Several dairy testing labs have asked us for a cell that sorts capped milk sample vials on its own. Today their people lift and shuffle vials by hand all day. We'd build about six cells a year. It's premium lab equipment, so reliability comes before cost. I want us to build and service the handling machinery ourselves from standard motors, gears and bearings, and not buy complete robots.

The vials are fixed: 30 mm body, 35 mm cap that is 26 mm tall, 66 mm overall, about 45 g full. They carry codes that the cell must read. They arrive in batches of 32, and a batch stays together until it's sorted. I need room for at least 80 batches waiting, and about 1,000 vials moved an hour. One person should be able to bring at least 200 vials in one go without lifting them into place. The labs also want a covered waste bin of about 50 litres on the machine, which staff fill by hand.

Floor space is 3.3 x 3.5 m with everything in place, and nothing may rise above 2.0 m, even in motion, because of the ceiling services. Keep it under 1,100 kg with samples. There's no room for a fence and people walk past all the time, so it has to stop by itself when someone comes close, and no vial or batch may drop when it stops or loses power. Supply is one 230 V single-phase socket, 5 kW at most, and air at 6 bar. Milk gets spilled, so the table and the storage must stand daily wiping with lab cleaners. Nobody will hose it down.

---

## What the vials and batches ask for

A batch of 32 goes into one tray. Four by eight pockets at 41 and 45 mm pitch give a tray of 380 x 176 mm. Trays stack at 70 mm. The pocket floor lies 44 mm up, so a cap ends at 110 mm, and the underside of the next tray's pockets is at 70 + 42 = 112 mm. Full trays therefore stack with 2 mm over the caps.

A full tray weighs just under 2 kg (32 x 45 g plus about 0.45 kg of plastic). I design the store and trolley for 30 N a tray.

At 1,000 vials an hour, single picks leave 3.6 s each. Taking a row of four leaves 14.4 s, so the vial gripper gets four jaws.

## One arm in a ring of trays, one over the table

| Question | Option | Verdict |
|---|---|---|
| Tray store | Straight rack of ten bays | At 200 mm pitch the end bays lie 900 mm off centre. An arm that reaches 901 mm needs a track. |
| | Turning carousel | Has to start and stop up to 190 kg of trays, and nobody can load it while it turns. |
| | **C-shaped store round the arm** | Every bay is at the same radius, and the store needs no drive. |
| Vial handling | Gantry over the table | Needs a beam on the open side, where trays come in. |
| | Arm standing on the deck | Takes at least one tray place. |
| | **Arm on a beam along the closed side** | Leaves the deck free. |
| People nearby | Fence | No room. |
| | **Three laser scanners, four stop buttons** | Take no floor space of their own. |

Both arms are alike, so one set of patterns serves twelve arms a year. The reach from waist to wrist is 25 + 455 + √(420² + 35²) = 901 mm. The vial arm's hardest spot is the far row of the hand-over tray, 795 mm from its shoulder, where 876 mm is available.

## Ninety-eight places and a trolley that lifts

Ten bays stand round the tray arm, in sections of three, four and three. The outer sections have a second tier. Four tall bays take eight trays each, six lower bays six, and six upper bays five: 32 + 36 + 30 = 98.

Stacks stand 14 mm high on two rails with 5 mm catches. The trolley's forked toe slides in 5 mm below the stack. Tipping the trolley back by 3° lifts the stack over the catches, so nobody lifts trays.

On the table, a shuttle and a transfer shelf run 400 mm out to the tray arm. Their 20 mm air cylinders push with 188 N at 6 bar.

## A beam that must not wind up

The open jaws clear a cap by 2 mm a side. The shoulder's peak of 390 N m can twist the beam that carries the vial arm. With the arm 860 mm along a 1,950 mm beam and the jaws 1.1 m away:

- 80 x 80 x 3 tube moves the jaws about 2.0 mm, which uses up all the clearance.
- 160 x 160 x 5 tube moves them about 0.14 mm.

The beam is therefore 160 mm square. The tray arm's column uses the same section.

## Six axes: torque needed and torque given

Load case: arm stretched, 6 kg including the gripper. With estimated link masses the shoulder holds (12·0.2 + 9·0.45 + 6·0.65 + 2·0.88 + 6·1.05)·9.81 ≈ 180 N m, and about 187 N m with a tray held straight out. The vial arm's waist lies horizontal and sees about as much, so waist and shoulder share one drive. The last three axes are worst off with 4 kg held sideways in the tray gripper, 270 mm from the flange's axis and 319 mm from the wrist's centre: 10.6 and 12.5 N m, plus 3 to 4 N m for the gripper itself.

| Axis | Needs, N m | Motor and gearing | Rated / peak, N m |
|---|---|---|---|
| Waist, shoulder | up to 190 | 3.5 N m, 80:1 | 210 / 390 |
| Elbow | about 61 | 1.4 N m, 80:1 | 82 / 150 |
| Roll | about 17 | 0.32 N m, belt 24:40, 50:1 | 20 / 35 |
| Bend | about 17 | 0.32 N m, belt 40:40, 100:1 | 24 / 37 |
| Flange | about 14 | 0.25 N m, 80:1 | 14 / 20 |

Strain wave reducers win over planetary ones: 5 arcmin of backlash at 0.8 m would cost 1.2 mm of the 2 mm at the jaws. Their crossed roller bearings carry the links. The bend axis also has a ball bearing on the other side of the fork.

The main brakes hold 4 x 80 = 320 N m, 1.7 to 1.8 times the standing load, and close without power.

## Grippers that hold when the air goes

Each vial jaw has its own 17 N actuator, closed by a spring. The tray gripper is a 12 mm aluminium spine with a fixed and a moving hook. It presses on the tray's ends with up to 188 N, and lips reach into the end arches and carry the weight. A check valve keeps it shut.

## Lines through hollow joints

Nine lines run inside the arm. They fill 27 % of the waist's 26 mm sleeve, and eight fill 43 % of the elbow's 19 mm sleeve. Steel sleeves keep them off the fast rotor shafts. The tool's signal and air lines lie loose in two conduits from the forearm to the wrist, which spreads the flange's twist.

## Materials and processes for six cells a year

| Pieces | Material | Process and what it asks |
|---|---|---|
| Frames, store, trolley | 304 stainless | Sawn tube and laser-cut sheet, TIG welded; no tooling, stands wiping |
| Electrical cabinet | DC01 steel | Laser cut, folded, powder coated; it stands under the deck |
| Arm links | A356 aluminium | Sand cast with draft, then milled on the seats |
| Motor cans, shields, collars | 6061-T6 | Turned; bolt circles drilled |
| Rotor shafts, bend stub | C45 | Turned; bearing seats ground |
| Gripper plates, spine, hooks | 6061-T6 | Milled or sawn |
| Small covers, line guides, fingers | PA12 | Sintered powder; free shapes without a mould |
| Trays | PP | Injection moulded; 91 a cell, 546 a year, justify a mould |

Reducers, motors, brakes, encoders, controllers, air units, scanners and wheels are bought.

## Building and servicing it

1. Weld the table; fit the shuttle and shelf.
2. Weld the floor cross and column, and link them to the table.
3. Weld the three store sections, bolt them to the cross and weld on the top rim.
4. Build the drives for waist, shoulder, elbow and flange as cartridges on the bench, then build each arm from the base out.
5. Dowel and bolt the arms down. Fit cabinet, air and sensors, then load trays.

A cartridge comes out as one unit. To change the roll belt, the forearm has to come off.

## Check against the brief

| Target | Verdict |
|---|---|
| 80 batches | Met: 98 places and 91 trays, so 80 can stand in the store while ten are on the table and one is in the gripper; with 64 trays only 53 could wait |
| 200 vials in one go | Met in the four tall bays, 8 x 32 = 256; a lower side bay takes only 192 |
| 1,000 vials an hour | To be tested; rows have 14.4 s, single vials only 3.6 s, so the whole cycle with reading, sorting and tray changes has to be worked out first |
| Codes read | To be tested; readers on the vial gripper and the deck, where only RFID is read; the labs have yet to say what codes they use and where these sit |
| 3.3 x 3.5 m | Met, with the mains plug behind the table, as past the table's end it would add 0.15 m: 2.92 x 3.08 m with the trolley docked as drawn, 3.20 m wide with it at a tall bay, 3.17 m long with it at the front section's middle bay |
| 2.0 m in motion | To be tested: about 1.75 m in the working poses, but either arm's joints could lift its gripper past 2 m, so both controllers must be set to keep arm, gripper and load below 1.9 m, a limit that isn't in the model yet; a test has to show that they stay under 2 m in a sudden stop too |
| 1,100 kg | Met by estimate: 762 kg, about 900 kg with every place full |
| 230 V, 5 kW | Met at rated load: 2 x 2 kVA for the arms, about 0.3 kVA for the rest. Not shown for peaks: the arms' drive links can take 2 x 325 V x 12 A = 7.8 kW, so the controllers must cap what both draw from the mains at once |
| 6 bar air | Met: the cylinders are counted on for 170 N, which a 20 mm bore gives at 5.4 bar |
| 50 litre covered bin | Met: 58 litres |
| Stops for people | To be tested; the scanners look 35 mm above the floor, so a reach over the table needs its own assessment. Before release their fields are set to stop arms, shuttle and shelf while feet are still 1.19 m (1,200 - 0.4 x 35 mm), plus 1.6 m per second of measured stopping time and the scanners' measuring tolerance, from the nearest point that a moving part can reach, and the hourly rate has to be tested with the halts that passers-by then cause. The fields leave out the docked trolley's wheels and the mains plug with its cable, which would otherwise keep the cell halted, and a test has to show that feet behind these are still seen |
| Nothing drops | Brakes, jaw springs and check valve are in place; to be tested |
| Wiping | Met by the stainless table and store; to be tested on the aluminium air cylinders on the deck; the arms' covers have no gaskets, and need them before milk or cleaner may reach the arms |
| Six a year, own arms | Met: no tooling but casting patterns, one mould and one spinning mandrel |
| Reliability | Not shown; the life of reducers, bearings, belts and moving lines has to be calculated for the labs' daily hours |
| Cost | Not costed |

Other limits still to be set in the controllers:

- The flange drive has no reserve with 4 kg held sideways: it may need 10.6 + 4 = 14.6 N m and is rated for 14. Until the gripper is weighed, the limit is (14 - 4) / (0.27 x 9.81) = 3.78 kg, rounded down to 3.7 kg. In work the tray stays level and weighs about half that.
- With a 4 kg load the vial gripper would take its arm over 6 kg, so its load must stay within 6 kg less the gripper's own mass. Four vials weigh 0.18 kg.
- Top joint speeds are for short moves only, not for rated torque or full payload.

design.py (build123d, millimetres) builds the pieces and their assembly, and ends with product, the parts list, where each made piece names the folder of its shop programs. Its other words: bodies: what moves as one, the first standing still; joins: how the copies of a body hold; joints: a tree, each at 0 in the pose drawn; couples: gears, screws, belts and cables; cables: drawn only; order: each copy with the way it comes from, and how far; show: about six seconds of the product at work; carries: the load of its use; yearly: how many are made in a year; spec: the ratings, loads, sizes and flows of such a product; drives: what moves each axis; tools: tool points with their payload. Part 1 of 5:

FILE: design.py
"""Milk sample sorting cell: a sorting table, a C-shaped tray store, two six-axis arms and a loading trolley."""
import functools
import math
from bisect import bisect
from collections import defaultdict, namedtuple
from contextlib import contextmanager
from itertools import accumulate

from build123d import *


# ---- Sorting table
LEFT, RIGHT, LENGTH, TOP = 25, 955, 1950, 1670
POST, POST_WALL, FRONT_POST_DEPTH, POST_FOOT, FOOT_PLATE = 80, 3, 120, 125, 20
BEAM, BEAM_WALL, CAP = 160, 5, 3
DECK_Z, DECK_T = 780, 3
SPAN = RIGHT - LEFT - 2 * POST
RAIL, LOW_RAIL_Z, BEARER, KNEE_RAIL_Z = 50, 150, 40, 380
CROSS_RAIL_Y = (POST / 2, LENGTH / 2, LENGTH - POST / 2)
BEARER_Y, SKID_Y = (820, 1160, 1340, 1680), (180, 520)
PORTAL_X = 460
CABLE_HOLE, BEAM_ENTRY_Y, BEAM_EXIT, DECK_HOLE = 36, 555, (100, 345), (128, 112)
DUCT, DUCT_X, DUCT_Z, DECK_DUCT = 50, 890, (165, 1630), (40, 430)
DUCT_CORNER, RAIL_ENTRY = (LEFT + POST + DECK_DUCT[0] / 2, POST - DECK_DUCT[0] / 2), (780, POST / 2)
PANEL_X, PANEL_W, PANEL_T, PANEL_LIP = 70, 595, 1.5, 20
SHELF_W, SHELF_Y, SHELF_Z, SHELF_LEG_Y = 390, (538, 1520), 948, (770, 1240)
STROKE, RODLESS, RODLESS_CAP, RODLESS_X, SHELF_DRIVE_Y = 400, (44, 25), 25, 413, 1060  # the cylinders of shuttle and shelf
CARRIAGE, CARRIAGE_SCREWS, RODLESS_PORT = (100, 43), [(-45, 0), (45, 0)], (9, 15)
RUNNER, RUNNER_SLIDE, RUNNER_Z, LEG = (600, 35, 17), (20, 11), 830, (68, 5)
RUNNER_SCREWS, BRACKET_SCREWS = [(x, 0) for x in (-270, 0, 135, 270)], [(x, 0) for x in (-20, 120, 260)]
UNDER_SHELF_Y, UNDER_SHELF_Z = (300, 1520), 635
DRUM_AT, DRUM_D, DRUM_H, DRUM_T, LID_RISE = (770, 1790), 520, 350, 1.5, 110
SWITCH_TURN, SWITCH_SCREWS = 25, [(27, 42), (27, 68)]
ACTUATOR, ACTUATOR_AT, ACTUATOR_SCREWS, LINER = (26, 12, 13), (-1, 16), [(-8, 0), (8, 0)], (470, 490, 330, 2.5)
CABINET_AT, CABINET, CABINET_T = (575, 375), (590, 430, 368), 2
DOOR, DOORWAY, DOOR_SCREWS, GEAR_PANEL_X = (420, 356), (370, 306), (396, 332), 500  # the door looks to the table's open side
ENTRY_X, ENTRY_Z = 325, {"mains": 190, "power": 260, "safety": 330, "data": 400}  # in the rear wall
CABINET_BOLT_X, CLINCH_HOLE, WELD_NUT = -250, 5.4, (13, 10)
CABINET_UNITS = {"Breaker block": (-160, (72, 90, 75)), "Power supply": (-80, (63, 125, 114)),
                 "Safety controller": (10, (90, 100, 120)), "Cell computer": (132, (130, 180, 80))}
CONTROLLER = (480, 460, 270)
AIR_PANEL = [(134, 400), (209, 400), (209, 560), (520, 560), (520, 700), (134, 700)]
AIR_UNITS = {"Air unit": (172, 640), "Valve box": (295, 620), "Valve island": (436, 648)}
AIR_SCREWS = [(-20, 0), (20, 0)]
STAY_X, STAY_LEAN, STAY_LENGTH, STAY_TAB_X, STAY_TAB_LEAN = 395, 32, 310, 610, 17
CLEAT, CLEAT_SCREWS = (66, -70, 50), [(-4, 34), (26, 38)]
SCREEN_AT, STOP_AT, VESA = (-100, 170), (170, 0), 100  # VESA 100
ISOLATOR_AT, ISOLATOR_SCREWS = (170, -200), [(-35, 0), (35, 0)]
MAINS_PLUG_AT = (10, 1000, 32)  # on the floor behind the table
SCANNER, SCANNER_HEAD, SCANNER_SCREWS = (100, 100, 108), 40, [(-35, 0), (35, 0)]  # it hangs head down and scans 35 over the floor
SCANNER_R = (450, -520)  # along the long floor beam
STATION, STATION_SCREWS, STATION_Z, STATION_POSTS = (68, 106, 45), [(0, -40), (0, 40)], (1450, 980), (-50, 50)
STATION_HOLE = (850, 145)  # in the deck, under the front post's stop station
READER_AT, READER_SCREWS = (690, 125), [(25, -25), (25, 25)]

# ---- Tray store
STORE_AT, STORE_TURN, BAY_STEP = (1790, 280), -3, 20
SECTIONS = ((-80, 3, 2), (0, 4, 1), (80, 3, 2))  # middle angle, bays, tiers
UPRIGHT_R, UPRIGHT, UPRIGHT_WALL = 695, (40, 20), 1.5
TIER_Z, SECTOR_T, SECTOR_R, SECTOR_END = (185, 805), 5, (635, 1058), 14
RIM_Z, RIM_R, RIM_T = 1362, (670, 720), 3
BRACE, END_BRACE = (1015, 17), (950, 13.5)  # radius of the foot, lean
SHEET, BAY_W, PAN_R, PAN_SIDE = 2, 180, (760, 1050), 36
GUIDE_TOP, GUIDE_FLANK = 1225, 66
STOP_W, STOP_HIGH = 50, {"Lower stop": 455, "Upper stop": 290, "Tall stop": 900}  # low enough for the gripper to lift a tray over
WRIST_NOTCH = [(610, 108), (664, 66)]  # in the upper tier, on the way to the lower bays
BAY_WINDOW, SENSOR_R = (860, 220, 60), 1020
BAY_RAIL_Y, BAY_SEAT, BAY_CATCH, BAY_PLAY = 62, 14, (6, 5), 1  # a stack stands on two rails, and the trolley's toe enters between them
FLOOR_BEAM, FLOOR_BEAM_R, FLOOR_BEAM_TOP, FOOT_BLOCK = (50, 100), 985, 175, 40
TIE_X, TIE_LINKS, LOW_LINK = -670, (-100, 450), (260, 80)
SPLICE_SCREWS = [(840, 82), (920, 95)]  # between the bays
HUB, HUB_R, HUB_SCREWS, DROP_R, DROP_HOLE = (30, 126, 20), 652, [(0, -55), (0, 55)], 735, 14
PEDESTAL_Z, MOUNT_T, STRUT_R, STRUT_LEAN = 345, 20, 165, 40
STORE_FEET = [(-90, 1035), (-70, 1035), (-20, 1000), (8.5, 990), (70, 1035), (90, 1035), (-90, 700), (90, 700)]
DOCK_LEGS, DOCK_LEG = (-80, -67.5, -40), (30, 176, 6)
PAD, STEM, FOOT_BOSS = (150, 56, 6), (165, 230), (30, 45)

# ---- Trays and vials
TRAY, TRAY_STACK, TRAY_WALL, TRAY_DRAFT, TRAY_R = (380, 176, 78), 70, 2.5, 1, 870
POCKETS, POCKET_PITCH, POCKET_D, POCKET_FLOOR, POCKET_WALL, POCKET_HOLE = (8, 4), (45, 41), 33, 44, 2, 22
END_ARCH, SIDE_ARCH, ARCH_H = 72, 140, 38
SIDE_HOLE, SIDE_HOLES = 6, [(k * POCKET_PITCH[0], 55) for k in (-3, -1, 1, 3)]
VIAL, VIAL_CAP = (30, 66), (35, 26)
STORE_STACKS = [(-100, 0, 6, False), (-80, 0, 6, False), (-100, 1, 2, False), (-80, 1, 2, False),  # bay, tier, trays, top one full
                (-30, 0, 8, False), (-10, 0, 8, True), (10, 0, 8, False), (30, 0, 8, True),
                (60, 0, 6, True), (80, 0, 6, False), (100, 0, 6, True), (60, 1, 5, False), (80, 1, 4, False), (100, 1, 5, False)]
# A middle bay takes a trolley's load of eight trays, a bay under the upper tier six, and an upper bay five.
TABLE_TRAYS = [(750, 430, "Under shelf-1", False), (750, 1400, "Under shelf-1", False),
               (365, 635, "Deck-1", True), (458, 442, "Shuttle nest-1", True), (765, 635, "Deck-1", False), (765, 1400, "Deck-1", True),
               (760, 630, "Transfer shelf-1", True), (760, 890, "Transfer shelf-1", True),
               (760, 1235, "Transfer shelf-1", True), (760, 1420, "Transfer shelf-1", False)]
HANDOVER, SHUTTLE = (765, 260), TABLE_TRAYS[3][:2]
NEST, SHUTTLE_NEST, NEST_PLAY, NEST_CORNER = (1.5, 7, 120), (2, 10, 60), 0.8, 14  # sheet, leg and angle of the lead-in flanges
# Both arms serve the hand-over nest, the shuttle and the transfer shelf's two front nests; shuttle and shelf run out to the tray arm.
# The vial arm parks vials in the other five trays, two of which the shelf uncovers as it runs out. The two under the deck are spares

# ---- Trolley
TROLLEY_ANGLE, TROLLEY_R, TROLLEY_W, TROLLEY_Z, TROLLEY_LIP, TROLLEY_T = -60, 1190, 184, (215, 1190), 90, 3
AXLE_R, AXLE_D, CHEEK_Y, CHEEK_T, CHEEK_TOP = 1297, 20, 72, 6, 470
WHEEL_D, WHEEL_W, WHEEL_HUB, TRACK = 180, 45, 58, 252
HANDLE_D, HANDLE_Z, HANDLE_BEND, HANDLE_OUT, HANDLE_TURN = 25, 937, 50, 45, 118
HANDLE_PLATE, HANDLE_PLATE_Z, HANDLE_SCREWS = (250, 90), 828, [(z, y) for z in (-112, 0, 112) for y in (-33, 33)]
EAR, EAR_Z = (25, 30), 870
TOE, TOE_Z, TOE_SLOT, TOE_TIP = (510, 156, 6), 188, (16, 22), (50, 30)  # half the slot and its mouth; half the tip and its length
RIB_Y, RIB_H, BACKREST_R, BACKREST_H, SKID = 22, 22, 1064, 505, (440, 45, 80)  # the trolley stands on its wheels and two skids

# ---- Arm: lengths, ranges and poses
SHOULDER_X, SHOULDER_Z, UPPER_ARM, ELBOW_OFFSET, FOREARM, FLANGE = 25, 400, 455, 35, 420, 80
AXES = ("waist", "shoulder", "elbow", "roll", "bend", "flange")
RANGES = ((-170, 170), (-190, 45), (-120, 156), (-185, 185), (-120, 120), (-350, 350))
RATINGS = ((210, 390, 360), (210, 390, 300), (82, 150, 360), (20, 35, 380), (24, 37, 390), (14, 20, 615))  # N m rated, peak; deg/s
# Rated is at most 0.75 x motor x ratio, and at most the mean torque that the reducer's high-torque series bears without rest.
# Top speeds are short-time speeds. The reducers then take 4800, 4000, 4800, 3170, 6500 and 8200 rpm, of 4800, 4800, 5600, 7300, 7300 and 8500.
# Mastering: at 0, -90, 90, 0, 0, 0 degrees a 4 mm key enters the two slots of each axis, and a 5 mm pin the two holes of the bend.
ZERO_SLOT, BEND_PIN = (4, 3), (46.5, 0)
ZERO_SLOTS = {"waist": (82, 0), "turret": (80.5, 180), "shoulder": (80.5, -90), "elbow": (63.5, 0), "housing": (63.5, 90),
              "roll": (49, 180), "flange": (27.5, 0)}  # radius of the inner end, angle on the face
VIAL_ARM_AT, VIAL_POSE, TRAY_POSE = (860, 1575), (25, -168, -54, -72, 72, -45), (32, -148, 129, 0, 109, -118)

# ---- Arm: castings and covers
ARM_FOOT, ARM_FOOT_T, ARM_BOLTS, ARM_DOWEL_Y, BASE_R, BASE_TOP, PLUG_BOX_TOP = 210, 16, 170, 94, (93, 86), 190, 132
PLUG_FACE_X, PLUG_FACE_Z, PLUG_PLATE, PLUG_WINDOW, PLUG_SCREWS = -138, 65, (116, 104, 3), (92, 76), (104, 92)
BOARD, BOARD_Y, BOARD_SCREWS, BOARD_SPACER, SOCKET_Y = (84, 36, 1.6), 17, (76, 26), 15, -22
BOARD_PLUGS, BOARD_CELL, CELL_PEGS = [(-26, -14), (24, -14)], (-26, 8.8), [(2.75, 6), (49.25, -6)]  # the pegs of an AA holder
SOCKET, SOCKET_SCREWS, SOCKET_WINDOW = (93, 43, 96), (83, 32), (60, 33)  # rectangular connector, size 10B
NECK = [(192, -86, 86, -86, 86, 2, 0), (228, -85, 85, -85, 85, 2, 0), (262, -74, 82, -68, 68, 2.3, 0),
        (300, -60, 84, -52, 55, 2.8, 0), (345, -52, 92, -50, 53, 3, 0), (400, -52, 102, -49, 52, 3, 0)]
NECK_ROOM = [(236, -68, 68, -66, 66, 2, 0), (262, -63, 71, -56, 56, 2.3, 0), (300, -51, 75, -43, 46, 2.8, 0),
             (345, -44, 83, -42, 44, 3, 0), (400, -44, 92, -41, 43, 3, 0)]
SHOULDER_R, SHOULDER_Y, HATCH_Z, HATCH_D = 86, (-62, 56), 489, (102, 82)
LINK_R, LINK_WAIST, LINK_Y, LINK_WALL, OUTPUT_Y, LINK_COVER_Y = (88, 71), 1100, (68, 122), 10, 87, 146
LINK_POCKETS = (143, 240, 337)
LINK_WEB, LINK_CLIPS, LINK_LUG, LINK_SPOT, CLIP_RISE, CLIP_FOOT = 102, [(88, 17), (392, 17)], (88, -20), (22, 2), 13.5, 4
ELBOW_R, ELBOW_Y, ELBOW_WALL = 68, 61, 8
ELBOW_ROWS = [(-74, 22, 50, 72, 38), (-10, 12, 55, 78, 44), (50, 22, 56, 80, 45), (108, 35, 56, 80, 44)]  # x; height and radius below, above
NOSE_T, NOSE_DOWELS, KEY_WAY = 20, [(10.5, 42.5), (10.5, -42.5)], (10, 27)
ROLL_BELT, BEND_BELT = (186, 24), (351, 40)  # length, teeth of the motor's pulley
FOREARM_ROWS = [(130, -52, 52, -52, 52, 2, 0), (165, -52, 52, -52, 52, 2, 0), (210, -49, 49, -48, 48, 2.4, 0),
                (250, -61, 61, -49, 49, 4, 0), (300, -64, 64, -51, 51, 5, 0), (400, -64, 64, -52, 52, 5, 0), (472, -64, 64, -52, 52, 5, 0)]
FOREARM_ROOM = [(161, -42, 42, -42, 42, 2, 0), (210, -41, 41, -40, 40, 2.4, 0), (255, -47, 47, -42, 42, 4, 0), (333, -47, 47, -44, 44, 5, 0)]
FORK_Y, FORK_GAP, FORK_ROOT, FORK_PORT, BEND_SEAT = 56, 40, 342, 50, 52
FORK_COVER, FORK_WINDOW_X, HOSE_X, HOSE_Z, HOSE_HOLE = ((300, 40), (FOREARM, 44)), 290, 235, 50, 13
FORK_SCREWS = [(267, 0), (352, 34), (352, -34)]
FORK_PLUG_AT, FORK_LUG = (-75, 16), (-55, -18)  # on the back cheek, from the bend axis
WRIST_R, WRIST_X, WRIST_Y, WRIST_BOSS = 37, (-34, 53), 38, 62
COVER_WALL, COVER_SEAT = 2.5, 3
WRIST_CAP, CAP_NOTCH, CONDUIT_D, CONDUIT_AT = 24, (41, 14), 10, (10, 12.5)  # the conduits leave the cap sideways, so that they pass the fork's root

# ---- Arm: drives
Unit = namedtuple("Unit", "od ft pcd n m body depth outz bore shaft outd opcd on om ind ipcd im inz")
SIZE_32 = Unit(147, 11, 132, 12, 5, 115, 32.5, 25, 36, 44, 97, 72, 12, 5, 54, 45, 4, 39.5)
SIZE_25 = Unit(115, 9, 102, 12, 4, 90, 27.5, 21, 29, 35, 76, 57, 12, 4, 42, 35.5, 3, 33.5)
SIZE_17 = Unit(84, 7, 74, 12, 3, 64, 28.5, 20, 19, 24, 54, 40, 12, 3, 32, 25.5, 3, 35)
FLAT_17 = Unit(80, 6, 72, 8, 3, 62, 6, 16, 19, 24, 54, 40, 8, 3, 32, 25.5, 3, 10)
SIZE_14 = Unit(72, 7, 64, 8, 3, 52, 18, 24, 12, 16, 40, 31.5, 4, 5, 26, 20.5, 2.5, 23)  # its output is the ISO 9409-1-31.5-4-M5 flange
Tail = namedtuple("Tail", "d bore collar flat race brake brake_h brake_pcd m encoder encoder_pcd groove clip clip_form sleeve")
TAIL_35 = Tail(35, 30, 37.6, 1.2, 47, 80, 18, 72, 3, 62, 55, 33, 1.5, (5.6, 3.9, 2.5, 5, 5), (28, 26))  # bearing 6807, circlip DIN 471
TAIL_25 = Tail(25, 21, 28, 0.75, 37, 66, 18, 58, 3, 50, 44, 23.9, 1.2, (4.4, 3, 2, 4, 4.2), (20, 19))  # bearing 6805
TAIL_14 = Tail(14, 11, 15.8, 0.5, None, 44, 13, 39, 2.5, 34, 28.5, 13.4, 1, (3.5, 2.1, 1.7, 3.4, 3.3), (10, 9))  # it runs in the reducer's bearings
Drive = namedtuple("Drive", "unit can flange stator stack gap hub grip tail")
MAIN = Drive(SIZE_32, 121, 6, 100, 22, 75, 62, 25, TAIL_35)
ELBOW = Drive(SIZE_25, 95, 5, 85, 13, 63, 51, 21, TAIL_25)
WRIST = Drive(SIZE_14, 56, 3, 50, 8, 35, 26, 16, TAIL_14)
SHIELD_T, RACE_W, PILOT, ENCODER_H, SHAFT_TIP = 8, 7, 1.5, 8, 3.5
GUIDE, GUIDE_BOSS, BUNDLE = (4.5, 7.5), (22, 4), 17.5  # the sleeve runs in the guide between those depths
WRIST_WEB, WEB_BORE, LEAD_NOTCH, WRIST_LUG = (-44, -52.5), 22, (6, 21, -39), (25, -42)  # notch: width, inner radius, end; lug: radius, angle
STUB_BEARING, STUB_SEAT, STUB_PCD = (40, 52, 7), 53, 62
ROLL_SLEEVE, ROLL_SLEEVE_END, COLLAR, SEAL_W, GRIND = (17, 16), -50, (6, 4), 4, 0.1
SERVO, SERVO_PCD, SERVO_PILOT, SERVO_SHAFT, SERVO_EARS = (40, 100), 46, 30, 8, [(14, 29), (14, -29)]
SERVO_SOCKET, SERVO_SOCKET_X, AXIS_PLUG, LUG = (12, 20, 8), -8, (10, 26, 14), (5.5, 10, 0.8)
MOTOR_PLATE_T, MOTOR_SPACER = 3, 25
BELT_PITCH, BELT_W, BELT_LINE, BELT_Z, TEETH = 3, 6, 0.38, 9.5, 40  # HTD 3M

# ---- Grippers
ADAPTER, TOOL_PLATE_T = (60, 41), 12
TOOL_PILOT, TOOL_DOWEL = (20, 3), [(SIZE_14.opcd / 2, 0)]  # the adapter repeats the flange's pilot and dowel
GRIPPER_W, GRIPPER_Y, GRIPPER_CHEEK_T = 176, (-35, 55), 4
GRIPPER_CHEEK = [(-35, 41), (55, 41), (110, 160), (170, 160), (170, 230), (30, 230), (15, 190), (-10, 165), (-10, 110)]  # it ends 5 over the caps
GRIPPER_WINDOWS = [[(-15, 62), (35, 62), (5, 100)], [(45, 80), (75, 150), (45, 175)], [(50, 200), (100, 185), (100, 220), (55, 220)]]
HEAD, HEAD_Z, HEAD_BAR, HEAD_BAR_Z = (24, 44, 88), 85, (12, 50), 142
FINGER_D, FINGER_H, CLAW_H, JAW_STROKE, JAW_GAP = 39, 56, 22, 6, 4
CODE_READER_AT = (140, 200)
HELD_X, SPINE_W, CLAMP, CLAMP_SPACER, CLAMP_STROKE, CLAMP_RESERVE = 270, 60, (64, 58, 28), 35, 20, 3
HOOK, HOOK_PAD, HOOK_LIP, GRIP_HEIGHT = (10, 40), (8, 38, 4), (5, 38, 3), 66
SPINE_WINDOWS, SPINE_WINDOW_D = [(x, 0) for x in range(200, 440, 52)], 38
STACK_SENSOR, STACK_SENSOR_X, STACK_BEAM, STACK_SENSOR_SCREWS = (32, 40, 18), 76, 12, [(-6, -14), (-6, 14)]

# ---- Fasteners: pitch, clearance hole, head diameter, key
METRIC = {2.5: (0.45, 2.9, 4.5, 2), 3: (0.5, 3.4, 5.5, 2.5), 4: (0.7, 4.5, 7, 3), 5: (0.8, 5.5, 8.5, 4), 6: (1, 6.6, 10, 5),
          8: (1.25, 9, 13, 6), 10: (1.5, 11, 16, 8), 12: (1, 13, 18, 10), 16: (2, 17.5, 24, 14)}
BUTTON = {3: (5.7, 1.65, 2), 4: (7.6, 2.2, 2.5)}  # head diameter, height, key
PLAY, SLIDE_PLAY, TIGHT = 0.04, 0.12, 0.012  # off a spigot or a bonded seat; off a motor can; on a ground bearing seat (m5)
UP, DOWN = (Align.CENTER, Align.CENTER, Align.MIN), (Align.CENTER, Align.CENTER, Align.MAX)
X, Y, Z = Vector(1, 0, 0), Vector(0, 1, 0), Vector(0, 0, 1)


# ======== Features
def sin(a):
    return math.sin(math.radians(a))


def cos(a):
    return math.cos(math.radians(a))


def tan(a):
    return math.tan(math.radians(a))


def angle_of(x, y):
    return math.degrees(math.atan2(y, x))


def turn(point, a):
    return point[0] * cos(a) - point[1] * sin(a), point[0] * sin(a) + point[1] * cos(a)


def ring(d, n, start=None):
    """A bolt circle; it starts half a step off the x axis unless told otherwise."""
    return [turn((d / 2, 0), (180 / n if start is None else start) + k * 360 / n) for k in range(n)]


def corners(w, h, y=0):
    return [(i * w / 2, y + j * h / 2) for i in (-1, 1) for j in (-1, 1)]


def above(z):
    return Plane.XY.offset(z)


def below(z):
    return Plane((0, 0, z), X, -Z)


def bore(face, d, depth, at=((0, 0),), lead=0):
    """Holes into a face, with a lead-in chamfer if asked."""
    with Locations(face), Locations(*at):
        Cylinder(d / 2, depth, align=DOWN, mode=Mode.SUBTRACT)
        if lead:
            Cone(d / 2, d / 2 + lead, lead, align=DOWN, mode=Mode.SUBTRACT)


def clear(face, m, depth, at):
    bore(face, METRIC[m][1], depth, at)


def tap(face, m, depth, at, blind=True):
    bore(face, m, depth, at)
    if blind:
        bore(face, m - METRIC[m][0], depth + 3 * METRIC[m][0], at)


def ream(face, d, depth, at):
    bore(face, d, depth, at)
    bore(face, d - 0.2, depth + 2, at)


def seat(face, steps):
    """A stepped bore of (diameter, depth) pairs, with a lead-in at each step."""
    for (d, depth), (_, start) in zip(steps, [(0, 0), *steps]):
        bore(face.offset(-start), d, depth - start, lead=0.5)


def face_off(face):
    split(bisect_by=face, keep=Keep.BOTTOM)


def spun(profile, at=Plane.XY, mode=Mode.ADD):
    """Revolves (radius, height) points about the plane's normal."""
    with BuildSketch(Plane(at.origin, at.x_dir, -at.y_dir), mode=Mode.PRIVATE) as half:
        Polygon(*profile, align=None)
    revolve(half.sketch, Axis(at.origin, at.z_dir), mode=mode)


def turned(profile):
    with BuildPart() as piece:
        spun(profile)
    return piece.part


def bush(inner, outer, z0, z1):
    return turned([(inner / 2, z0), (outer / 2, z0), (outer / 2, z1), (inner / 2, z1)])


def outline(points, radius=0):
    with BuildSketch(mode=Mode.PRIVATE) as shape:
        Polygon(*points, align=None)
        if radius:
            fillet(shape.vertices(), radius)
    return shape.sketch


def oblong(w, h, radius=0, at=(0, 0)):
    return outline([(at[0] + i * w / 2, at[1] + j * h / 2) for i, j in ((-1, -1), (1, -1), (1, 1), (-1, 1))], radius)


def disc(d):
    with BuildSketch(mode=Mode.PRIVATE) as shape:
        Circle(d / 2)
    return shape.sketch


def egg(a, b, inset=0, waist=None):
    """Two circles (x, radius) joined by tangents, or by hollow arcs of radius waist."""
    (xa, ra), (xb, rb) = a, b
    d = xb - xa
    if waist:
        along = (d * d + (waist + ra) ** 2 - (waist + rb) ** 2) / (2 * d)
        ta, tb = math.degrees(math.acos(along / (waist + ra))), math.degrees(math.acos((along - d) / (waist + rb)))
    else:
        ta = tb = math.degrees(math.acos((ra - rb) / d))
    ra, rb = ra - inset, rb - inset
    pa, pb = [(xa + ra * cos(ta), s * ra * sin(ta)) for s in (1, -1)], [(xb + rb * cos(tb), s * rb * sin(tb)) for s in (1, -1)]
    with BuildSketch(mode=Mode.PRIVATE) as shape:
        with BuildLine():
            ThreePointArc(pa[0], (xa - ra, 0), pa[1])
            ThreePointArc(pb[1], (xb + rb, 0), pb[0])
            for p, q in ((pa[1], pb[1]), (pb[0], pa[0])):
                RadiusArc(p, q, waist + inset) if waist else Line(p, q)
        make_face()
    return shape.sketch


def slit(r, wide, long=10):
    """The path of an end mill that comes in along x, as far as radius r."""
    return egg((r + wide / 2, wide / 2), (r + wide / 2 + long, wide / 2))


def zero_slot(face, name):
    r, a = ZERO_SLOTS[name]
    extrude(face * Rot(0, 0, a) * slit(r, ZERO_SLOT[0]), ZERO_SLOT[1], dir=-face.z_dir, mode=Mode.SUBTRACT)


def plate(shape, t, holes=()):
    """A flat blank; holes are (diameter, places) pairs."""
    with BuildPart() as piece:
        extrude(shape, t, dir=Z)
        for d, at in holes:
            bore(above(t), d, t, at)
    return piece.part


def fold(a, b, t, leg, angle=90):
    """Bends a flange up from the edge a to b of a sheet that lies to its left."""
    out = (Vector(b) - Vector(a)).normalized().cross(Z)
    r = bend_radius(t)
    arc = lambda radius, k: (radius * sin(angle * k), r + t - radius * cos(angle * k))
    tip = lambda radius: (arc(radius, 1)[0] + leg * cos(angle), arc(radius, 1)[1] + leg * sin(angle))
    with BuildSketch(Plane(Vector(b), out, out.cross(Z)), mode=Mode.PRIVATE) as flange:
        with BuildLine():
            for radius in (r, r + t):
                ThreePointArc(arc(radius, 0), arc(radius, 0.5), arc(radius, 1))
            Polyline(arc(r, 1), tip(r), tip(r + t), arc(r + t, 1))
            Line((0, 0), (0, t))
        make_face()
    extrude(flange.sketch, math.dist(a, b), dir=out.cross(Z))


def bend_radius(t):
    return t if t < 3 else 4


def channel(length, width, high, t, sides=(1, -1)):
    """Adds a sheet folded up along one or both long edges, by its outside sizes."""
    back = bend_radius(t) + t
    extrude(oblong(length, width - 2 * back), t, dir=Z)
    for s in sides:
        fold((s * length / 2, s * (width / 2 - back)), (-s * length / 2, s * (width / 2 - back)), t, high - back)


def tube(w, h, wall, length, start=0, end=0):
    """Box section along z; start and end are mitres, and the length is that of its middle line."""
    with BuildPart() as piece:
        with BuildSketch(above(-w)):
            RectangleRounded(w, h, 2 * wall)
            RectangleRounded(w - 2 * wall, h - 2 * wall, wall, mode=Mode.SUBTRACT)
        extrude(amount=length + 2 * w)
        face_off(Plane((0, 0, 0), Y, (sin(start), 0, -cos(start))))
        face_off(Plane((0, 0, length), Y, (-sin(end), 0, cos(end))))
    return piece.part


def pillow(shape, high, edge, taper=0, z=0):
    """An outline drawn up or down from z, with its far edge rounded."""
    with BuildPart(mode=Mode.PRIVATE) as lump:
        extrude(above(z) * shape, abs(high), dir=Z * math.copysign(1, high), taper=taper)
        fillet(lump.edges().group_by(Axis.Z)[-1 if high > 0 else 0], edge)
    return lump.part


def barrel(at, radius, ends, edge):
    """A drum about the plane's normal, drafted both ways from that plane."""
    with BuildPart(mode=Mode.PRIVATE) as drum:
        spun([(0, ends[0]), (radius + ends[0] * tan(1.5), ends[0]), (radius, 0), (radius - ends[1] * tan(1.5), ends[1]), (0, ends[1])])
        rims = drum.edges().filter_by(GeomType.CIRCLE).sort_by(Axis.Z)
        fillet([rims[0], rims[-1]], edge)
    return at * drum.part


def section(x, y0, y1, z0, z1, n, mid, slope, side):
    """The outline across X at x: y0 to y1 wide at height mid, z0 to z1 high. n: 2 an ellipse, 3 full, 6 nearly square; (above, below) if they differ. Both halves lean in from mid by slope, the draft."""
    y, half, edges = (y0 + y1) / 2, (y1 - y0) / 2, []
    for high, power in zip((z1 - mid, z0 - mid), n if isinstance(n, tuple) else (n, n)):
        if abs(high) < 1e-6:
            edges.append(Edge.make_line((x, y1, mid), (x, y0, mid)))
            continue
        lean = min(slope * abs(high), 0.6 * half)
        turns = [k * math.pi / 400 for k in range(401)]
        rise = [abs(math.sin(t)) ** (2 / power) if 0 < k < 400 else 0 for k, t in enumerate(turns)]
        fine = [Vector(x, y + (half - lean * r) * math.copysign(abs(math.cos(t)) ** (2 / power), math.cos(t)), mid + high * r) for t, r in zip(turns, rise)]
        run = [0, *accumulate((b - a).length for a, b in zip(fine, fine[1:]))]
        spots = [(bisect(run, s := run[-1] * k / 12) - 1, s) for k in range(1, 12)]
        points = [fine[0], *(fine[i] + (fine[i + 1] - fine[i]) * ((s - run[i]) / (run[i + 1] - run[i])) for i, s in spots), fine[-1]]
        ways = [Vector(0, -lean, way * high).normalized() * (run[-1] / 12) for way in (1, -1)]
        edges.append(Edge.make_spline(points, ways, parameters=list(range(13)), scale=False))
    return Wire([edges[side < 0], Edge.make_line((x, y0, mid), (x, y1, mid))] if side else edges)


def rounded(s, depth, how):
    """Rows that close the end s over depth: a "dome", a barrel about "y" or "z" (which narrows at its tip, for draft), or "flat" with an edge of that radius."""
    x, y0, y1, z0, z1, n, mid = s
    y, out = (y0 + y1) / 2, []
    for f in (0.12, 0.2, 0.3, 0.4, 0.5, 0.6, 0.7, 0.8, 0.87, 0.93, 0.97, 0.99, 1):
        fy, fz = {"dome": (f, f), "y": (1, f), "z": (f, 1 - (1 - f) ** 4 * 1.3), "flat": (1, 1)}[how]
        edge = abs(depth) * (1 - f) * (how == "flat")
        out.append((x + depth * (1 - math.sqrt(1 - f * f)), y + (y0 - y) * fy + edge, y + (y1 - y) * fy - edge, mid + (z0 - mid) * fz + edge, mid + (z1 - mid) * fz - edge, n, mid))
    return out


def even(rows):
    """Rows at even steps, on curves that pass through the given ones and never overshoot them: a loft through uneven sections bulges."""
    flat = [(*r[:5], *(r[5] if isinstance(r[5], tuple) else (r[5], r[5])), r[6]) for r in rows]
    steps = [math.hypot(b[0] - a[0], max(abs(v - u) for u, v in zip(a[1:5], b[1:5]))) for a, b in zip(flat, flat[1:])]
    rates = [[(v - u) / h for u, v in zip(a, b)] for a, b, h in zip(flat, flat[1:], steps)]
    slopes = [rates[0], *([2 * p * q / (p + q) if p * q > 0 else 0 for p, q in zip(a, b)] for a, b in zip(rates, rates[1:])), rates[-1]]
    out, count = [], min(max(round(sum(steps) / 15), 20), 40)
    for i in range(count):
        s, k = i * sum(steps) / (count - 1), 0
        while k < len(steps) - 1 and s > steps[k]:
            s, k = s - steps[k], k + 1
        t, h = s / steps[k], steps[k]
        r = [(1 + 2 * t) * (1 - t) ** 2 * a + t * (1 - t) ** 2 * h * p + t * t * (3 - 2 * t) * b + t * t * (t - 1) * h * q for a, b, p, q in zip(flat[k], flat[k + 1], slopes[k], slopes[k + 1])]
        out.append((*r[:5], (r[5], r[6]), r[7]))
    return out


def laid(rows, wall, start, end, past):
    rows = [(*r[:5], r[5] if len(r) > 5 else 2.5, r[6] if len(r) > 6 else (r[3] + r[4]) / 2) for r in rows]
    if wall:
        slope = lambda k, i: (rows[min(k + 1, len(rows) - 1)][i] - rows[max(k - 1, 0)][i]) / (rows[min(k + 1, len(rows) - 1)][0] - rows[max(k - 1, 0)][0])
        rows = [(r[0], *(r[i] + wall * math.hypot(1, slope(k, i)) * (1 if i % 2 else -1) for i in range(1, 5)), *r[5:]) for k, r in enumerate(rows)]
    for way, how in ((1, start), (-1, end)):
        first, rest = (rows[0], rows[1:]) if way > 0 else (rows[-1], rows[-2::-1])
        first = (first[0] + way * (wall if how else -past * bool(wall)), *first[1:])
        rows = ((rounded(first, way * max(how[0] - wall, 1), how[1]) if how else [first]) + rest)[::way]
    return even(rows)


def body(rows, wall=0.0, start=None, end=None, side=0, past=1.0, draft=1.5, at=Plane.XY):
    """A smooth solid along X through rows (x, y0, y1, z0, z1, n, mid); n and mid may be left off; mid = z0 (a flat bottom) is for solid bodies with square or dome ends only.
    start, end: (depth, "dome", "y", "z" or "flat") closes that end inside the first or last x, round or with an edge radius, and the next row lies further in than depth; None cuts it square and leaves it open.
    With wall: the room inside, which runs past an open end. side: 1 or -1 gives only what lies above or below mid; a room then reaches 1 past it, so that a half shell is the one less the other. at: where X, Y and Z lie."""
    rows = [(*r[:6], r[6] - side * bool(wall)) for r in laid(rows, wall, start, end, past)]
    near = [(rows[max(k - 1, 0)], rows[min(k + 1, len(rows) - 1)]) for k in range(len(rows))]
    steep = [min(math.hypot(1, max(abs(b[1] - a[1]), abs(b[2] - a[2])) / (b[0] - a[0])), 4) for a, b in near]
    return Solid.make_loft([at * section(*r, math.tan(math.radians(draft)) * s, side) for r, s in zip(rows, steep)])


# ======== Sorting table
DECK_TOP = DECK_Z + DECK_T
PANEL_H = TOP - BEAM - DECK_TOP
CABINET_Z = LOW_RAIL_Z - RAIL / 2
RODLESS_AT = {"shuttle": (RODLESS_X, SHUTTLE[1]), "transfer shelf": (RODLESS_X, SHELF_DRIVE_Y)}
RODLESS_SCREWS = [(-(CARRIAGE[0] + RODLESS_CAP) / 2, 0), (STROKE + (CARRIAGE[0] + RODLESS_CAP) / 2, 0)]
RODLESS_PORTS = [(RODLESS_SCREWS[0][0], s * RODLESS_PORT[1]) for s in (1, -1)]
RUNNER_X, SHELF_X = RIGHT - RUNNER[0] / 2, RIGHT - SHELF_W / 2
CABINET_BOLTS = [(CABINET_BOLT_X, y - CABINET_AT[1]) for y in SKID_Y]
SKID_LENGTH = RIGHT - CABINET_AT[0] + CABINET[0] / 2 + 30


def unit_screws(size):
    return [(0, s * (size[1] / 2 + 8)) for s in (-1, 1)]


def make_left_post():
    return tube(POST, POST, POST_WALL, TOP - BEAM - POST_FOOT)


def make_front_post():
    return tube(POST, FRONT_POST_DEPTH, POST_WALL, TOP - POST_FOOT)


def make_rear_leg():
    return tube(POST, POST, POST_WALL, DECK_Z - POST_FOOT)


def make_portal_post():
    return tube(POST, POST, POST_WALL, TOP - DECK_TOP)


def make_cross_rail():
    return tube(POST, POST, POST_WALL, SPAN)


def make_front_cross_rail():
    with BuildPart() as rail:
        add(tube(POST, POST, POST_WALL, SPAN))
        tap(Plane((-POST / 2, POST / 2, STAY_TAB_X - LEFT - POST), Z, Y), 4, POST_WALL, CLEAT_SCREWS, blind=False)
    return rail.part


def make_deck_bearer():
    return tube(RAIL, RAIL, POST_WALL, SPAN + POST - RAIL)


def make_left_rail():
    return tube(RAIL, RAIL, POST_WALL, LENGTH - 2 * POST)


def make_right_rail():
    return tube(RAIL, RAIL, POST_WALL, LENGTH - POST - FRONT_POST_DEPTH)


def make_knee_rail():
    return tube(BEARER, BEARER, 2, SPAN)


def make_bearer():
    return tube(BEARER, BEARER, POST_WALL, RIGHT - LEFT - POST + RAIL)


def make_skid():
    with BuildPart() as skid:
        add(tube(BEARER, BEARER, POST_WALL, SKID_LENGTH))
        bore(Plane((BEARER / 2, 0, CABINET_AT[0] + CABINET_BOLT_X - RIGHT + SKID_LENGTH), Y, X), WELD_NUT[0], POST_WALL)
    return skid.part


def make_carrier_beam():
    with BuildPart() as beam:
        add(tube(BEAM, BEAM, BEAM_WALL, LENGTH))
        bore(Plane((BEAM / 2, TOP - BEAM / 2 - VIAL_ARM_AT[1], BEAM_ENTRY_Y), Y, X), CABLE_HOLE, BEAM_WALL)
        bore(Plane((BEAM / 2, (POST - BEAM) / 2, RAIL_ENTRY[1]), Y, X), CABLE_HOLE, BEAM_WALL)  # into the top rail
        for x, y in (BEAM_EXIT, DUCT_CORNER):
            bore(Plane((x - LEFT - BEAM / 2, BEAM / 2, y), X, Y), CABLE_HOLE, BEAM_WALL)
    return beam.part


def make_front_top_rail():
    with BuildPart() as rail:
        add(tube(POST, POST, POST_WALL, RIGHT - POST - LEFT - BEAM))
        bore(Plane((POST / 2, 0, RAIL_ENTRY[0] - LEFT - BEAM), Y, X), CABLE_HOLE, POST_WALL)
    return rail.part


def make_rear_top_rail():
    return tube(POST, POST, POST_WALL, PORTAL_X - POST / 2 - LEFT - BEAM)


def make_front_duct():
    return tube(DUCT, DUCT, 1.5, DUCT_Z[1] - DUCT_Z[0])


def make_window_duct():
    return tube(DECK_DUCT[0], DECK_DUCT[0], 1.5, PANEL_H - DECK_DUCT[0] / 2, start=45)


def make_deck_duct():
    return tube(DECK_DUCT[0], DECK_DUCT[0], 1.5, DECK_DUCT[1], start=45)


def make_stay():
    return tube(20, 20, 1.5, STAY_LENGTH, start=STAY_LEAN)


def make_stay_tab():
    return tube(70, BEARER, 2, 90, end=STAY_TAB_LEAN)


def make_stay_cleat():
    half, z0, z1 = CLEAT[0] / 2, *CLEAT[1:]
    shape = outline([(s * half + z * tan(STAY_TAB_LEAN), z) for s, z in ((-1, z0), (1, z0), (1, z1), (-1, z1))], 3)
    return plate(shape, DECK_T, [(4.5, CLEAT_SCREWS)])


def make_beam_cap():
    return plate(oblong(BEAM, BEAM, 2 * BEAM_WALL), CAP)


def make_front_post_cap():
    return plate(oblong(POST, FRONT_POST_DEPTH, 2 * POST_WALL), CAP)


def make_portal_cap():
    return plate(oblong(POST, POST, 2 * POST_WALL), CAP)


def make_foot_plate():
    return plate(oblong(POST, POST, 2 * POST_WALL), FOOT_PLATE, [(16, [(0, 0)])])


def make_front_foot_plate():
    return plate(oblong(POST, FRONT_POST_DEPTH, 2 * POST_WALL), FOOT_PLATE, [(16, [(0, 0)])])


def make_deck():
    x0, x1 = LEFT + POST + 0.5, RIGHT - POST - 0.5
    y0, y1, y2 = POST + 0.5, FRONT_POST_DEPTH + 0.5, LENGTH - POST - 0.5
    shape = outline([(x0, 0), (x1, 0), (x1, y1), (RIGHT, y1), (RIGHT, LENGTH), (x0, LENGTH), (x0, y2), (LEFT, y2), (LEFT, y0), (x0, y0)])
    under = lambda places, holes: [(x + u, y + v) for x, y in places for u, v in holes]
    return plate(shape, DECK_T, [(5.5, under([READER_AT], READER_SCREWS)), (CABLE_HOLE, [DECK_HOLE, STATION_HOLE]),
                                 (WELD_NUT[0], under(RODLESS_AT.values(), RODLESS_SCREWS)), (RODLESS_PORT[0], under(RODLESS_AT.values(), RODLESS_PORTS))])


def make_wall_panel():
    with BuildPart() as panel:
        channel(PANEL_H, PANEL_W, PANEL_LIP, PANEL_T)
    return panel.part


def make_screen_panel():
    with BuildPart() as panel:
        channel(PANEL_H, PANEL_W, PANEL_LIP, PANEL_T)
        clear(above(PANEL_T), 4, PANEL_T, [(SCREEN_AT[1] + x, SCREEN_AT[0] + y) for x, y in corners(VESA, VESA)])
        bore(above(PANEL_T), 22.5, PANEL_T, [STOP_AT[::-1]])  # IEC 60947-5-1 button hole
        clear(above(PANEL_T), 4, PANEL_T, [(ISOLATOR_AT[1] + x, ISOLATOR_AT[0] + y) for x, y in ISOLATOR_SCREWS])
    return panel.part


def make_transfer_shelf():
    with BuildPart() as shelf:
        channel(SHELF_Y[1] - SHELF_Y[0], SHELF_W, 20, DECK_T)
    return shelf.part


def make_shelf_leg():
    return plate(oblong(RUNNER[0], LEG[0], 2, (0, DECK_TOP + LEG[0] / 2 - RUNNER_Z)), LEG[1], [(5.5, RUNNER_SCREWS)])


def make_shelf_bracket():
    z0, z1 = -RUNNER[1] / 2, SHELF_Z - DECK_T - RUNNER_Z
    return plate(oblong(SHELF_W - 20, z1 - z0, 2, (SHELF_X - RUNNER_X, (z0 + z1) / 2)), DECK_T, [(5.5, BRACKET_SCREWS)])


def make_shelf_driver():  # it ties both brackets to the carriage
    x0, tail, half = RIGHT - SHELF_W + 15 - RODLESS_X, -CARRIAGE[0] / 2 - 5, RODLESS[0] / 2
    y0, y1 = (y + s * (RUNNER[2] + DECK_T) - SHELF_DRIVE_Y for y, s in zip(SHELF_LEG_Y, (1, -1)))
    shape = outline([(tail, -half), (x0, -2 * half), (x0, y0), (x0 + 40, y0), (x0 + 40, y1), (x0, y1), (x0, 2 * half), (tail, half)], 2)
    return plate(shape, DECK_T, [(5.5, CARRIAGE_SCREWS)])


def make_under_shelf():
    with BuildPart() as shelf:
        channel(SHELF_W - RAIL - 10, UNDER_SHELF_Y[1] - UNDER_SHELF_Y[0], DECK_Z - UNDER_SHELF_Z + DECK_T, DECK_T)
    return shelf.part


def nest(size, reach, height):
    """A sheet with four sloping flanges and open corners; reach is how far a flange stands out, at that height in the tray's skirt."""
    x, y = (side / 2 - TRAY_WALL - NEST_PLAY - reach - height * tan(TRAY_DRAFT) for side in TRAY[:2])
    half = [(x, NEST_CORNER - y), (x, y - NEST_CORNER), (x - NEST_CORNER, y), (NEST_CORNER - x, y)]
    points = half + [(-u, -v) for u, v in half]
    extrude(outline(points), size[0], dir=Z)
    for a, b in zip(points[::2], points[1::2]):
        fold(a, b, *size)


def make_tray_nest():  # its flanges lean in, and catch a tray that comes 4 off its place
    with BuildPart() as sheet:
        nest(NEST, 2 * NEST[0], 0)
    return sheet.part


def make_shuttle_nest():  # it lies flanges down, and carries a tray by the floors of its pockets, clear of the deck
    t, leg, angle = SHUTTLE_NEST
    with BuildPart() as sheet:
        nest(SHUTTLE_NEST, 2 * t * sin(angle) + leg * cos(angle), POCKET_FLOOR - POCKET_WALL - leg)
        clear(above(t), 5, t, [(RODLESS_X - SHUTTLE[0] + x, y) for x, y in CARRIAGE_SCREWS])
    return sheet.part


def make_drum():  # built as a waste bin with a lift-out liner, filled and emptied by hand
    return bush(DRUM_D - 2 * DRUM_T, DRUM_D, 0, DRUM_H)


def make_drum_liner():
    r0, r1, high, t = LINER[0] / 2, LINER[1] / 2, *LINER[2:]
    return turned([(0, 0), (r0, 0), (r1, high - t), (r1 + 8, high - t), (r1 + 8, high), (r1 - t, high), (r0 - t, t), (0, t)])


def make_drum_floor():
    return plate(disc(DRUM_D - 2 * DRUM_T - 0.2), DRUM_T)


LID_INSIDE = [(0, 0), (20, 0), (DRUM_D / 2 + 8, LID_RISE)]
LID_SLOPE = math.degrees(math.atan2(LID_RISE, LID_INSIDE[2][0] - LID_INSIDE[1][0]))


def make_drum_lid():
    (r0, _), (r1, z1) = LID_INSIDE[1:]
    return turned([(5, 0), (5, -DRUM_T), (r0 + DRUM_T * tan(LID_SLOPE / 2), -DRUM_T),
                   (r1 + DRUM_T * sin(LID_SLOPE), z1 - DRUM_T * cos(LID_SLOPE)), (r1, z1), (r0, 0)])


def make_switch_bracket():
    return plate(outline([(0, -70), (40, -70), (40, 80), (14, 80), (14, -15), (0, -15)], 2), DECK_T, [(4.5, SWITCH_SCREWS)])


def make_lid_tab():  # two straddle the switch's bracket, so that the lid fits one way only
    cone = lambda x: (x, DRUM_T / cos(LID_SLOPE) - x * tan(LID_SLOPE))
    top = ACTUATOR_AT[1] + ACTUATOR[1] / 2
    shape = outline([cone(-30), cone(6), (30, cone(6)[1]), (30, top), (-30, top)])
    return plate(shape, DECK_T, [(4, [(ACTUATOR_AT[0] + x, ACTUATOR_AT[1]) for x, _ in ACTUATOR_SCREWS])])


def make_cabinet_body():
    with BuildPart() as case:
        channel(*CABINET, CABINET_T)
        clear(above(CABINET_T), 6, CABINET_T, CABINET_BOLTS)
        bore(Plane((ENTRY_X - CABINET_AT[0], CABINET[1] / 2, -CABINET_Z), Z, Y), CABLE_HOLE, CABINET_T, [(z, 0) for z in ENTRY_Z.values()])
    return case.part


def bulkhead(holes=()):
    """A sheet that fits across the cabinet; its floor is at +y."""
    x, y = CABINET[1] / 2 - CABINET_T, (CABINET[2] - CABINET_T) / 2
    return plate(outline([(-x, -y), (x, -y), (x, y - 2), (x - 2, y), (2 - x, y), (-x, y - 2)]), CABINET_T, holes)


def make_cabinet_end():
    return bulkhead()


def make_cabinet_panel():
    return bulkhead([(CLINCH_HOLE, [(x, y) for x, size in CABINET_UNITS.values() for _, y in unit_screws(size)]), (60, corners(300, 270))])  # air passes the large holes


def make_cabinet_frame():
    with BuildPart() as end:
        add(bulkhead([(CLINCH_HOLE, corners(*DOOR_SCREWS))]))
        extrude(oblong(*DOORWAY, 12), CABINET_T, dir=Z, mode=Mode.SUBTRACT)
    return end.part


def make_cabinet_door():
    return plate(oblong(*DOOR, 6), CABINET_T, [(4.5, corners(*DOOR_SCREWS))])


def make_cabinet_lid():
    return plate(oblong(*CABINET[:2], 3), CABINET_T)


def make_air_panel():
    return plate(outline(AIR_PANEL), DECK_T, [(4.5, [(x + u, z + v) for x, z in AIR_UNITS.values() for u, v in AIR_SCREWS])])


def make_mounting_plate():
    with BuildPart() as pad:
        extrude(oblong(ARM_FOOT, ARM_FOOT, 12), MOUNT_T, dir=Z)
        tap(above(MOUNT_T), 10, MOUNT_T, corners(ARM_BOLTS, ARM_BOLTS), blind=False)
        bore(above(MOUNT_T), 8, MOUNT_T, ring(2 * ARM_DOWEL_Y, 2))
    return pad.part


# ======== Tray store
UPRIGHT_IN, UPRIGHT_OUT = UPRIGHT_R - UPRIGHT[0] / 2, UPRIGHT_R + UPRIGHT[0] / 2
TIE_LENGTH = 2 * (-TIE_X - FLOOR_BEAM[0] / 2 / cos(45))
LOW_LINK_SCREWS = [(0, -22), (0, 22)]


def wedge(r):
    """Half the width between two bays, r from the middle of the store."""
    return r * tan(BAY_STEP / 2) - BAY_W / 2 / cos(BAY_STEP / 2)


def stations(bays):
    return [(k - bays / 2) * BAY_STEP for k in range(bays + 1)]


def brace_at(z):
    """The brace's outer edge at that height."""
    return BRACE[0] + UPRIGHT[0] / 2 / cos(BRACE[1]) - (z - TIER_Z[0]) * tan(BRACE[1])


def arc_strip(radii, half, margin):
    ends = [turn((math.sqrt(r * r - margin * margin), margin), half) for r in radii]
    with BuildSketch(mode=Mode.PRIVATE) as shape:
        with BuildLine():
            for r, (x, y) in zip(radii, ends):
                ThreePointArc((x, -y), (r, 0), (x, y))
            for s in (1, -1):
                Line(*[(x, s * y) for x, y in ends])
        make_face()
    return shape.sketch


def sector(bays, upper):
    half, middles = bays * BAY_STEP / 2, stations(bays - 1)
    with BuildPart() as tier:
        extrude(arc_strip(SECTOR_R, half, 9 if upper else SECTOR_END), SECTOR_T, dir=Z)
        for a in middles:
            extrude(Rot(0, 0, a) * oblong(*BAY_WINDOW[1:], 20, (BAY_WINDOW[0], 0)), SECTOR_T, dir=Z, mode=Mode.SUBTRACT)
        tap(above(SECTOR_T), 12, SECTOR_T, [turn((SENSOR_R, 0), a) for a in middles], blind=False)  # M12 x 1
        if bays == SECTIONS[0][1]:  # the corner at the store's open end is cropped
            r0, r1 = END_BRACE[0] + 25, SECTOR_R[1] + 5
            extrude(Rot(0, 0, -half) * outline([(r0, -30), (r1, -30), (r1, 70), (r0, 15)]), SECTOR_T, dir=Z, mode=Mode.SUBTRACT)
        if upper:  # notches for the wrist; slots for guide, upright and brace
            for a in middles:
                extrude(Rot(0, 0, a) * outline([(x, -y) for x, y in WRIST_NOTCH] + WRIST_NOTCH[::-1], 5), SECTOR_T, dir=Z, mode=Mode.SUBTRACT)
            r0, r1 = UPRIGHT_IN - SHEET - 0.1, UPRIGHT_IN + GUIDE_FLANK + 4
            edge = [(r0, wedge(r0) + 0.1), (r1, wedge(r1) + 0.1), (r1, UPRIGHT[1] / 2 + 0.1), (brace_at(TIER_Z[1]) + 4, UPRIGHT[1] / 2 + 0.1)]
            for a in stations(bays):
                extrude(Rot(0, 0, a) * outline([(x, -y) for x, y in edge] + edge[::-1]), SECTOR_T, dir=Z, mode=Mode.SUBTRACT)
        else:
            clear(above(SECTOR_T), 6, SECTOR_T, [turn((x, -s * y), s * (half + 5)) for x, y in SPLICE_SCREWS for s in (1, -1)[:bays - 2]])
            tap(above(SECTOR_T), 4, SECTOR_T, [(HUB_R, y) for _, y in HUB_SCREWS], blind=False)
            if bays == SECTIONS[0][1]:
                bore(above(SECTOR_T), DROP_HOLE, SECTOR_T, [turn((DROP_R, 0), a) for a in stations(bays)[1:]])  # sensor cables
    return tier.part


def make_side_sector():
    return sector(3, False)


def make_middle_sector():
    return sector(4, False)


def make_upper_sector():
    return sector(3, True)


STORE_END = SECTIONS[2][0] + SECTIONS[2][1] * BAY_STEP / 2
RIM_HALF = (STORE_END + 1) / 2


def make_top_rim():
    return plate(arc_strip(RIM_R, RIM_HALF, 0), RIM_T)


def make_upright():
    return tube(*UPRIGHT, UPRIGHT_WALL, RIM_Z - TIER_Z[0])


def brace_length(foot_r, lean):
    return (foot_r - UPRIGHT_OUT) / sin(lean)


def brace_blank(foot_r, lean):
    return tube(*UPRIGHT, UPRIGHT_WALL, brace_length(foot_r, lean) + (UPRIGHT[0] / 2 - 4) / tan(lean), start=-lean)


def brace(foot_r, lean):
    with BuildPart() as strut:
        add(brace_blank(foot_r, lean))
        face_off(Plane((0, 0, brace_length(foot_r, lean)), Y, (-cos(lean), 0, sin(lean))))
    return strut.part

def make_brace():
    return brace(*BRACE)


def make_end_brace():
    return brace(*END_BRACE)


def make_stack_guide():
    angle, length = 90 - BAY_STEP / 2, GUIDE_TOP - TIER_Z[0]
    half = wedge(UPRIGHT_IN - SHEET) - 2 * SHEET * tan(angle / 2)
    with BuildPart() as guide:
        extrude(oblong(length, 2 * half, at=(length / 2, 0)), SHEET, dir=Z)
        fold((0, -half), (length, -half), SHEET, GUIDE_FLANK, angle)
        fold((length, half), (0, half), SHEET, GUIDE_FLANK, angle)
    return guide.part


def pan(upper):
    """The wedge between two bays; its sides guide the lowest trays."""
    r0, r1 = PAN_R[0], PAN_R[1] - 2 * SHEET
    w0, w1 = (wedge(r) - 2 * SHEET / cos(BAY_STEP / 2) for r in (r0, r1 - 4))
    lip = w1 - 8
    with BuildPart() as sheet:
        extrude(outline([(r0, -w0), (r1 - 4, -w1), (r1 - 4, -lip), (r1, -lip), (r1, lip), (r1 - 4, lip), (r1 - 4, w1), (r0, w0)]), SHEET, dir=Z)
        fold((r0, -w0), (r1 - 4, -w1), SHEET, PAN_SIDE)
        fold((r1 - 4, w1), (r0, w0), SHEET, PAN_SIDE)
        fold((r1, -lip), (r1, lip), SHEET, PAN_SIDE)
        if upper:
            reach, top = brace_at(TIER_Z[1]) + 4 - r0, PAN_SIDE + 2 * SHEET
            extrude(oblong(2 * reach, UPRIGHT[1] + 1, at=(r0, 0)), SHEET, dir=Z, mode=Mode.SUBTRACT)
            extrude(Plane.YZ.offset(r1) * outline([(8 - lip, top), (0, 16), (lip - 8, top)]), 2 * SHEET, dir=X, mode=Mode.SUBTRACT)
        else:
            extrude(oblong(UPRIGHT[0] + 5, UPRIGHT[1] + 1, at=(BRACE[0], 0)), SHEET, dir=Z, mode=Mode.SUBTRACT)
    return sheet.part


def make_lower_pan():
    return pan(False)


def make_upper_pan():
    return pan(True)


def make_end_rail():
    length, high = PAN_R[1] - PAN_R[0] - 10, PAN_SIDE + 2 * SHEET
    with BuildPart() as rail:
        channel(length, 28, high, SHEET, sides=(1,))
        chamfer(rail.edges().filter_by(Axis.Y).group_by(Axis.Z)[-1], 20)
    return rail.part


BAY_RAIL_END = TRAY[0] / 2 + BAY_PLAY + BAY_CATCH[0]


def make_bay_rail():  # its two sloping catches hold a stack at the radius where the gripper expects it
    top = BAY_SEAT + BAY_CATCH[1]
    half = [(BAY_RAIL_END, 0), (BAY_RAIL_END, top), (BAY_RAIL_END - 2, top), (BAY_RAIL_END - BAY_CATCH[0], BAY_SEAT)]
    return plate(outline(half + [(-x, z) for x, z in half[::-1]]), SECTOR_T)


def make_lower_stop():
    return plate(oblong(STOP_HIGH["Lower stop"], STOP_W, 2), SHEET)


def make_upper_stop():
    return plate(oblong(STOP_HIGH["Upper stop"], STOP_W, 2), SHEET)


def make_tall_stop():
    return plate(oblong(STOP_HIGH["Tall stop"], STOP_W, 2), SHEET)


def make_long_floor_beam():
    return tube(*FLOOR_BEAM, POST_WALL, 2 * FLOOR_BEAM_R)


def make_short_floor_beam():
    return tube(*FLOOR_BEAM, POST_WALL, FLOOR_BEAM_R - FLOOR_BEAM[0] / 2)


def make_tie_beam():
    with BuildPart() as tie:
        add(tube(RAIL, RAIL, POST_WALL, TIE_LENGTH, start=45, end=-45))
        top = Plane((0, -RAIL / 2, TIE_LENGTH / 2), X, -Y)
        bore(top, WELD_NUT[0], POST_WALL, [(0, y + v) for y in TIE_LINKS for _, v in LOW_LINK_SCREWS])
    return tie.part


def make_column():
    return tube(BEAM, BEAM, BEAM_WALL, PEDESTAL_Z - MOUNT_T - FLOOR_BEAM_TOP)


def make_strut():
    return tube(BEARER, BEARER, POST_WALL, (STRUT_R - BEAM / 2) / sin(STRUT_LEAN), start=-STRUT_LEAN, end=90 - STRUT_LEAN)


def make_link_plate():
    shape = outline([(790, -115), (950, -135), (950, 135), (790, 115)], 10)
    return plate(shape, SECTOR_T, [(6.6, [(x, s * y) for x, y in SPLICE_SCREWS for s in (1, -1)])])


def make_low_link():
    return plate(oblong(*LOW_LINK, 8, (RAIL / 2 - LOW_LINK[0] / 2, 0)), SECTOR_T, [(6.6, LOW_LINK_SCREWS)])


def make_dock_leg():
    wide, high, t = DOCK_LEG
    return plate(outline([(0, 0), (0, 25 - high), (wide, -high), (wide, 0)], 3), t)


def make_foot_block():
    with BuildPart() as block:
        Box(FOOT_BLOCK, FLOOR_BEAM[0], FLOOR_BEAM[1], align=UP)
        tap(below(0), 16, 30, [(0, 0)], blind=False)
        r = METRIC[16][1] / 2
        spun([(0, 30 - r * tan(31)), (r, 30), (r, FLOOR_BEAM[1]), (0, FLOOR_BEAM[1])], mode=Mode.SUBTRACT)
    return block.part


def make_foot_boss():
    with BuildPart() as boss:
        Box(FOOT_BOSS[0], FOOT_BOSS[0], FOOT_BOSS[1], align=UP)
        tap(below(0), 16, FOOT_BOSS[1], [(0, 0)], blind=False)
    return boss.part


def make_table_pad():
    return plate(egg((-60, PAD[1] / 2), (60, PAD[1] / 2)), PAD[2], [(11, [(-62, 0), (62, 0)])])


def make_store_pad():
    reach = PAD[0] - PAD[1] / 2 - 22
    return plate(egg((0, PAD[1] / 2), (reach, 22)), PAD[2], [(11, [(reach, 0)])])


def make_short_stem():
    return turned([(0, 0), (8, 0), (8, 1 - STEM[0]), (7, -STEM[0]), (0, -STEM[0])])


def make_long_stem():
    return turned([(0, 0), (8, 0), (8, 1 - STEM[1]), (7, -STEM[1]), (0, -STEM[1])])


def nut(m, flats, high, collar=0):
    """ISO 4032; with a collar, ISO 7040."""
    r = flats / 2
    with BuildPart() as hexagon:
        with BuildSketch():
            RegularPolygon(r, 6, major_radius=False)
        extrude(amount=high)
        spun([(m / 2, 0), (r, 0), (1.17 * r, 0.1 * high), (1.17 * r, 0.9 * high), (r, high), (m / 2, high)], mode=Mode.INTERSECT)
        if collar:
            spun([(m / 2, high), (0.94 * r, high), (0.8 * r, high + collar), (m / 2, high + collar)])
    return hexagon.part


def make_lock_nut():
    return nut(16, 24, 14.8)


def make_splice_nut():
    return nut(6, 10, 5.2, 1.8)


def make_station_nut():
    return nut(5, 8, 4.7, 1.5)


def make_weld_nut():
    return bush(6, WELD_NUT[0] - 0.1, -WELD_NUT[1], 0)


def make_clinch_nut():
    return turned([(2, -0.9), (CLINCH_HOLE / 2, -0.9), (CLINCH_HOLE / 2, 0), (3.95, 0), (3.95, 2), (2, 2)])


# ======== Trays and vials
def pockets():
    return GridLocations(*POCKET_PITCH, *POCKETS)
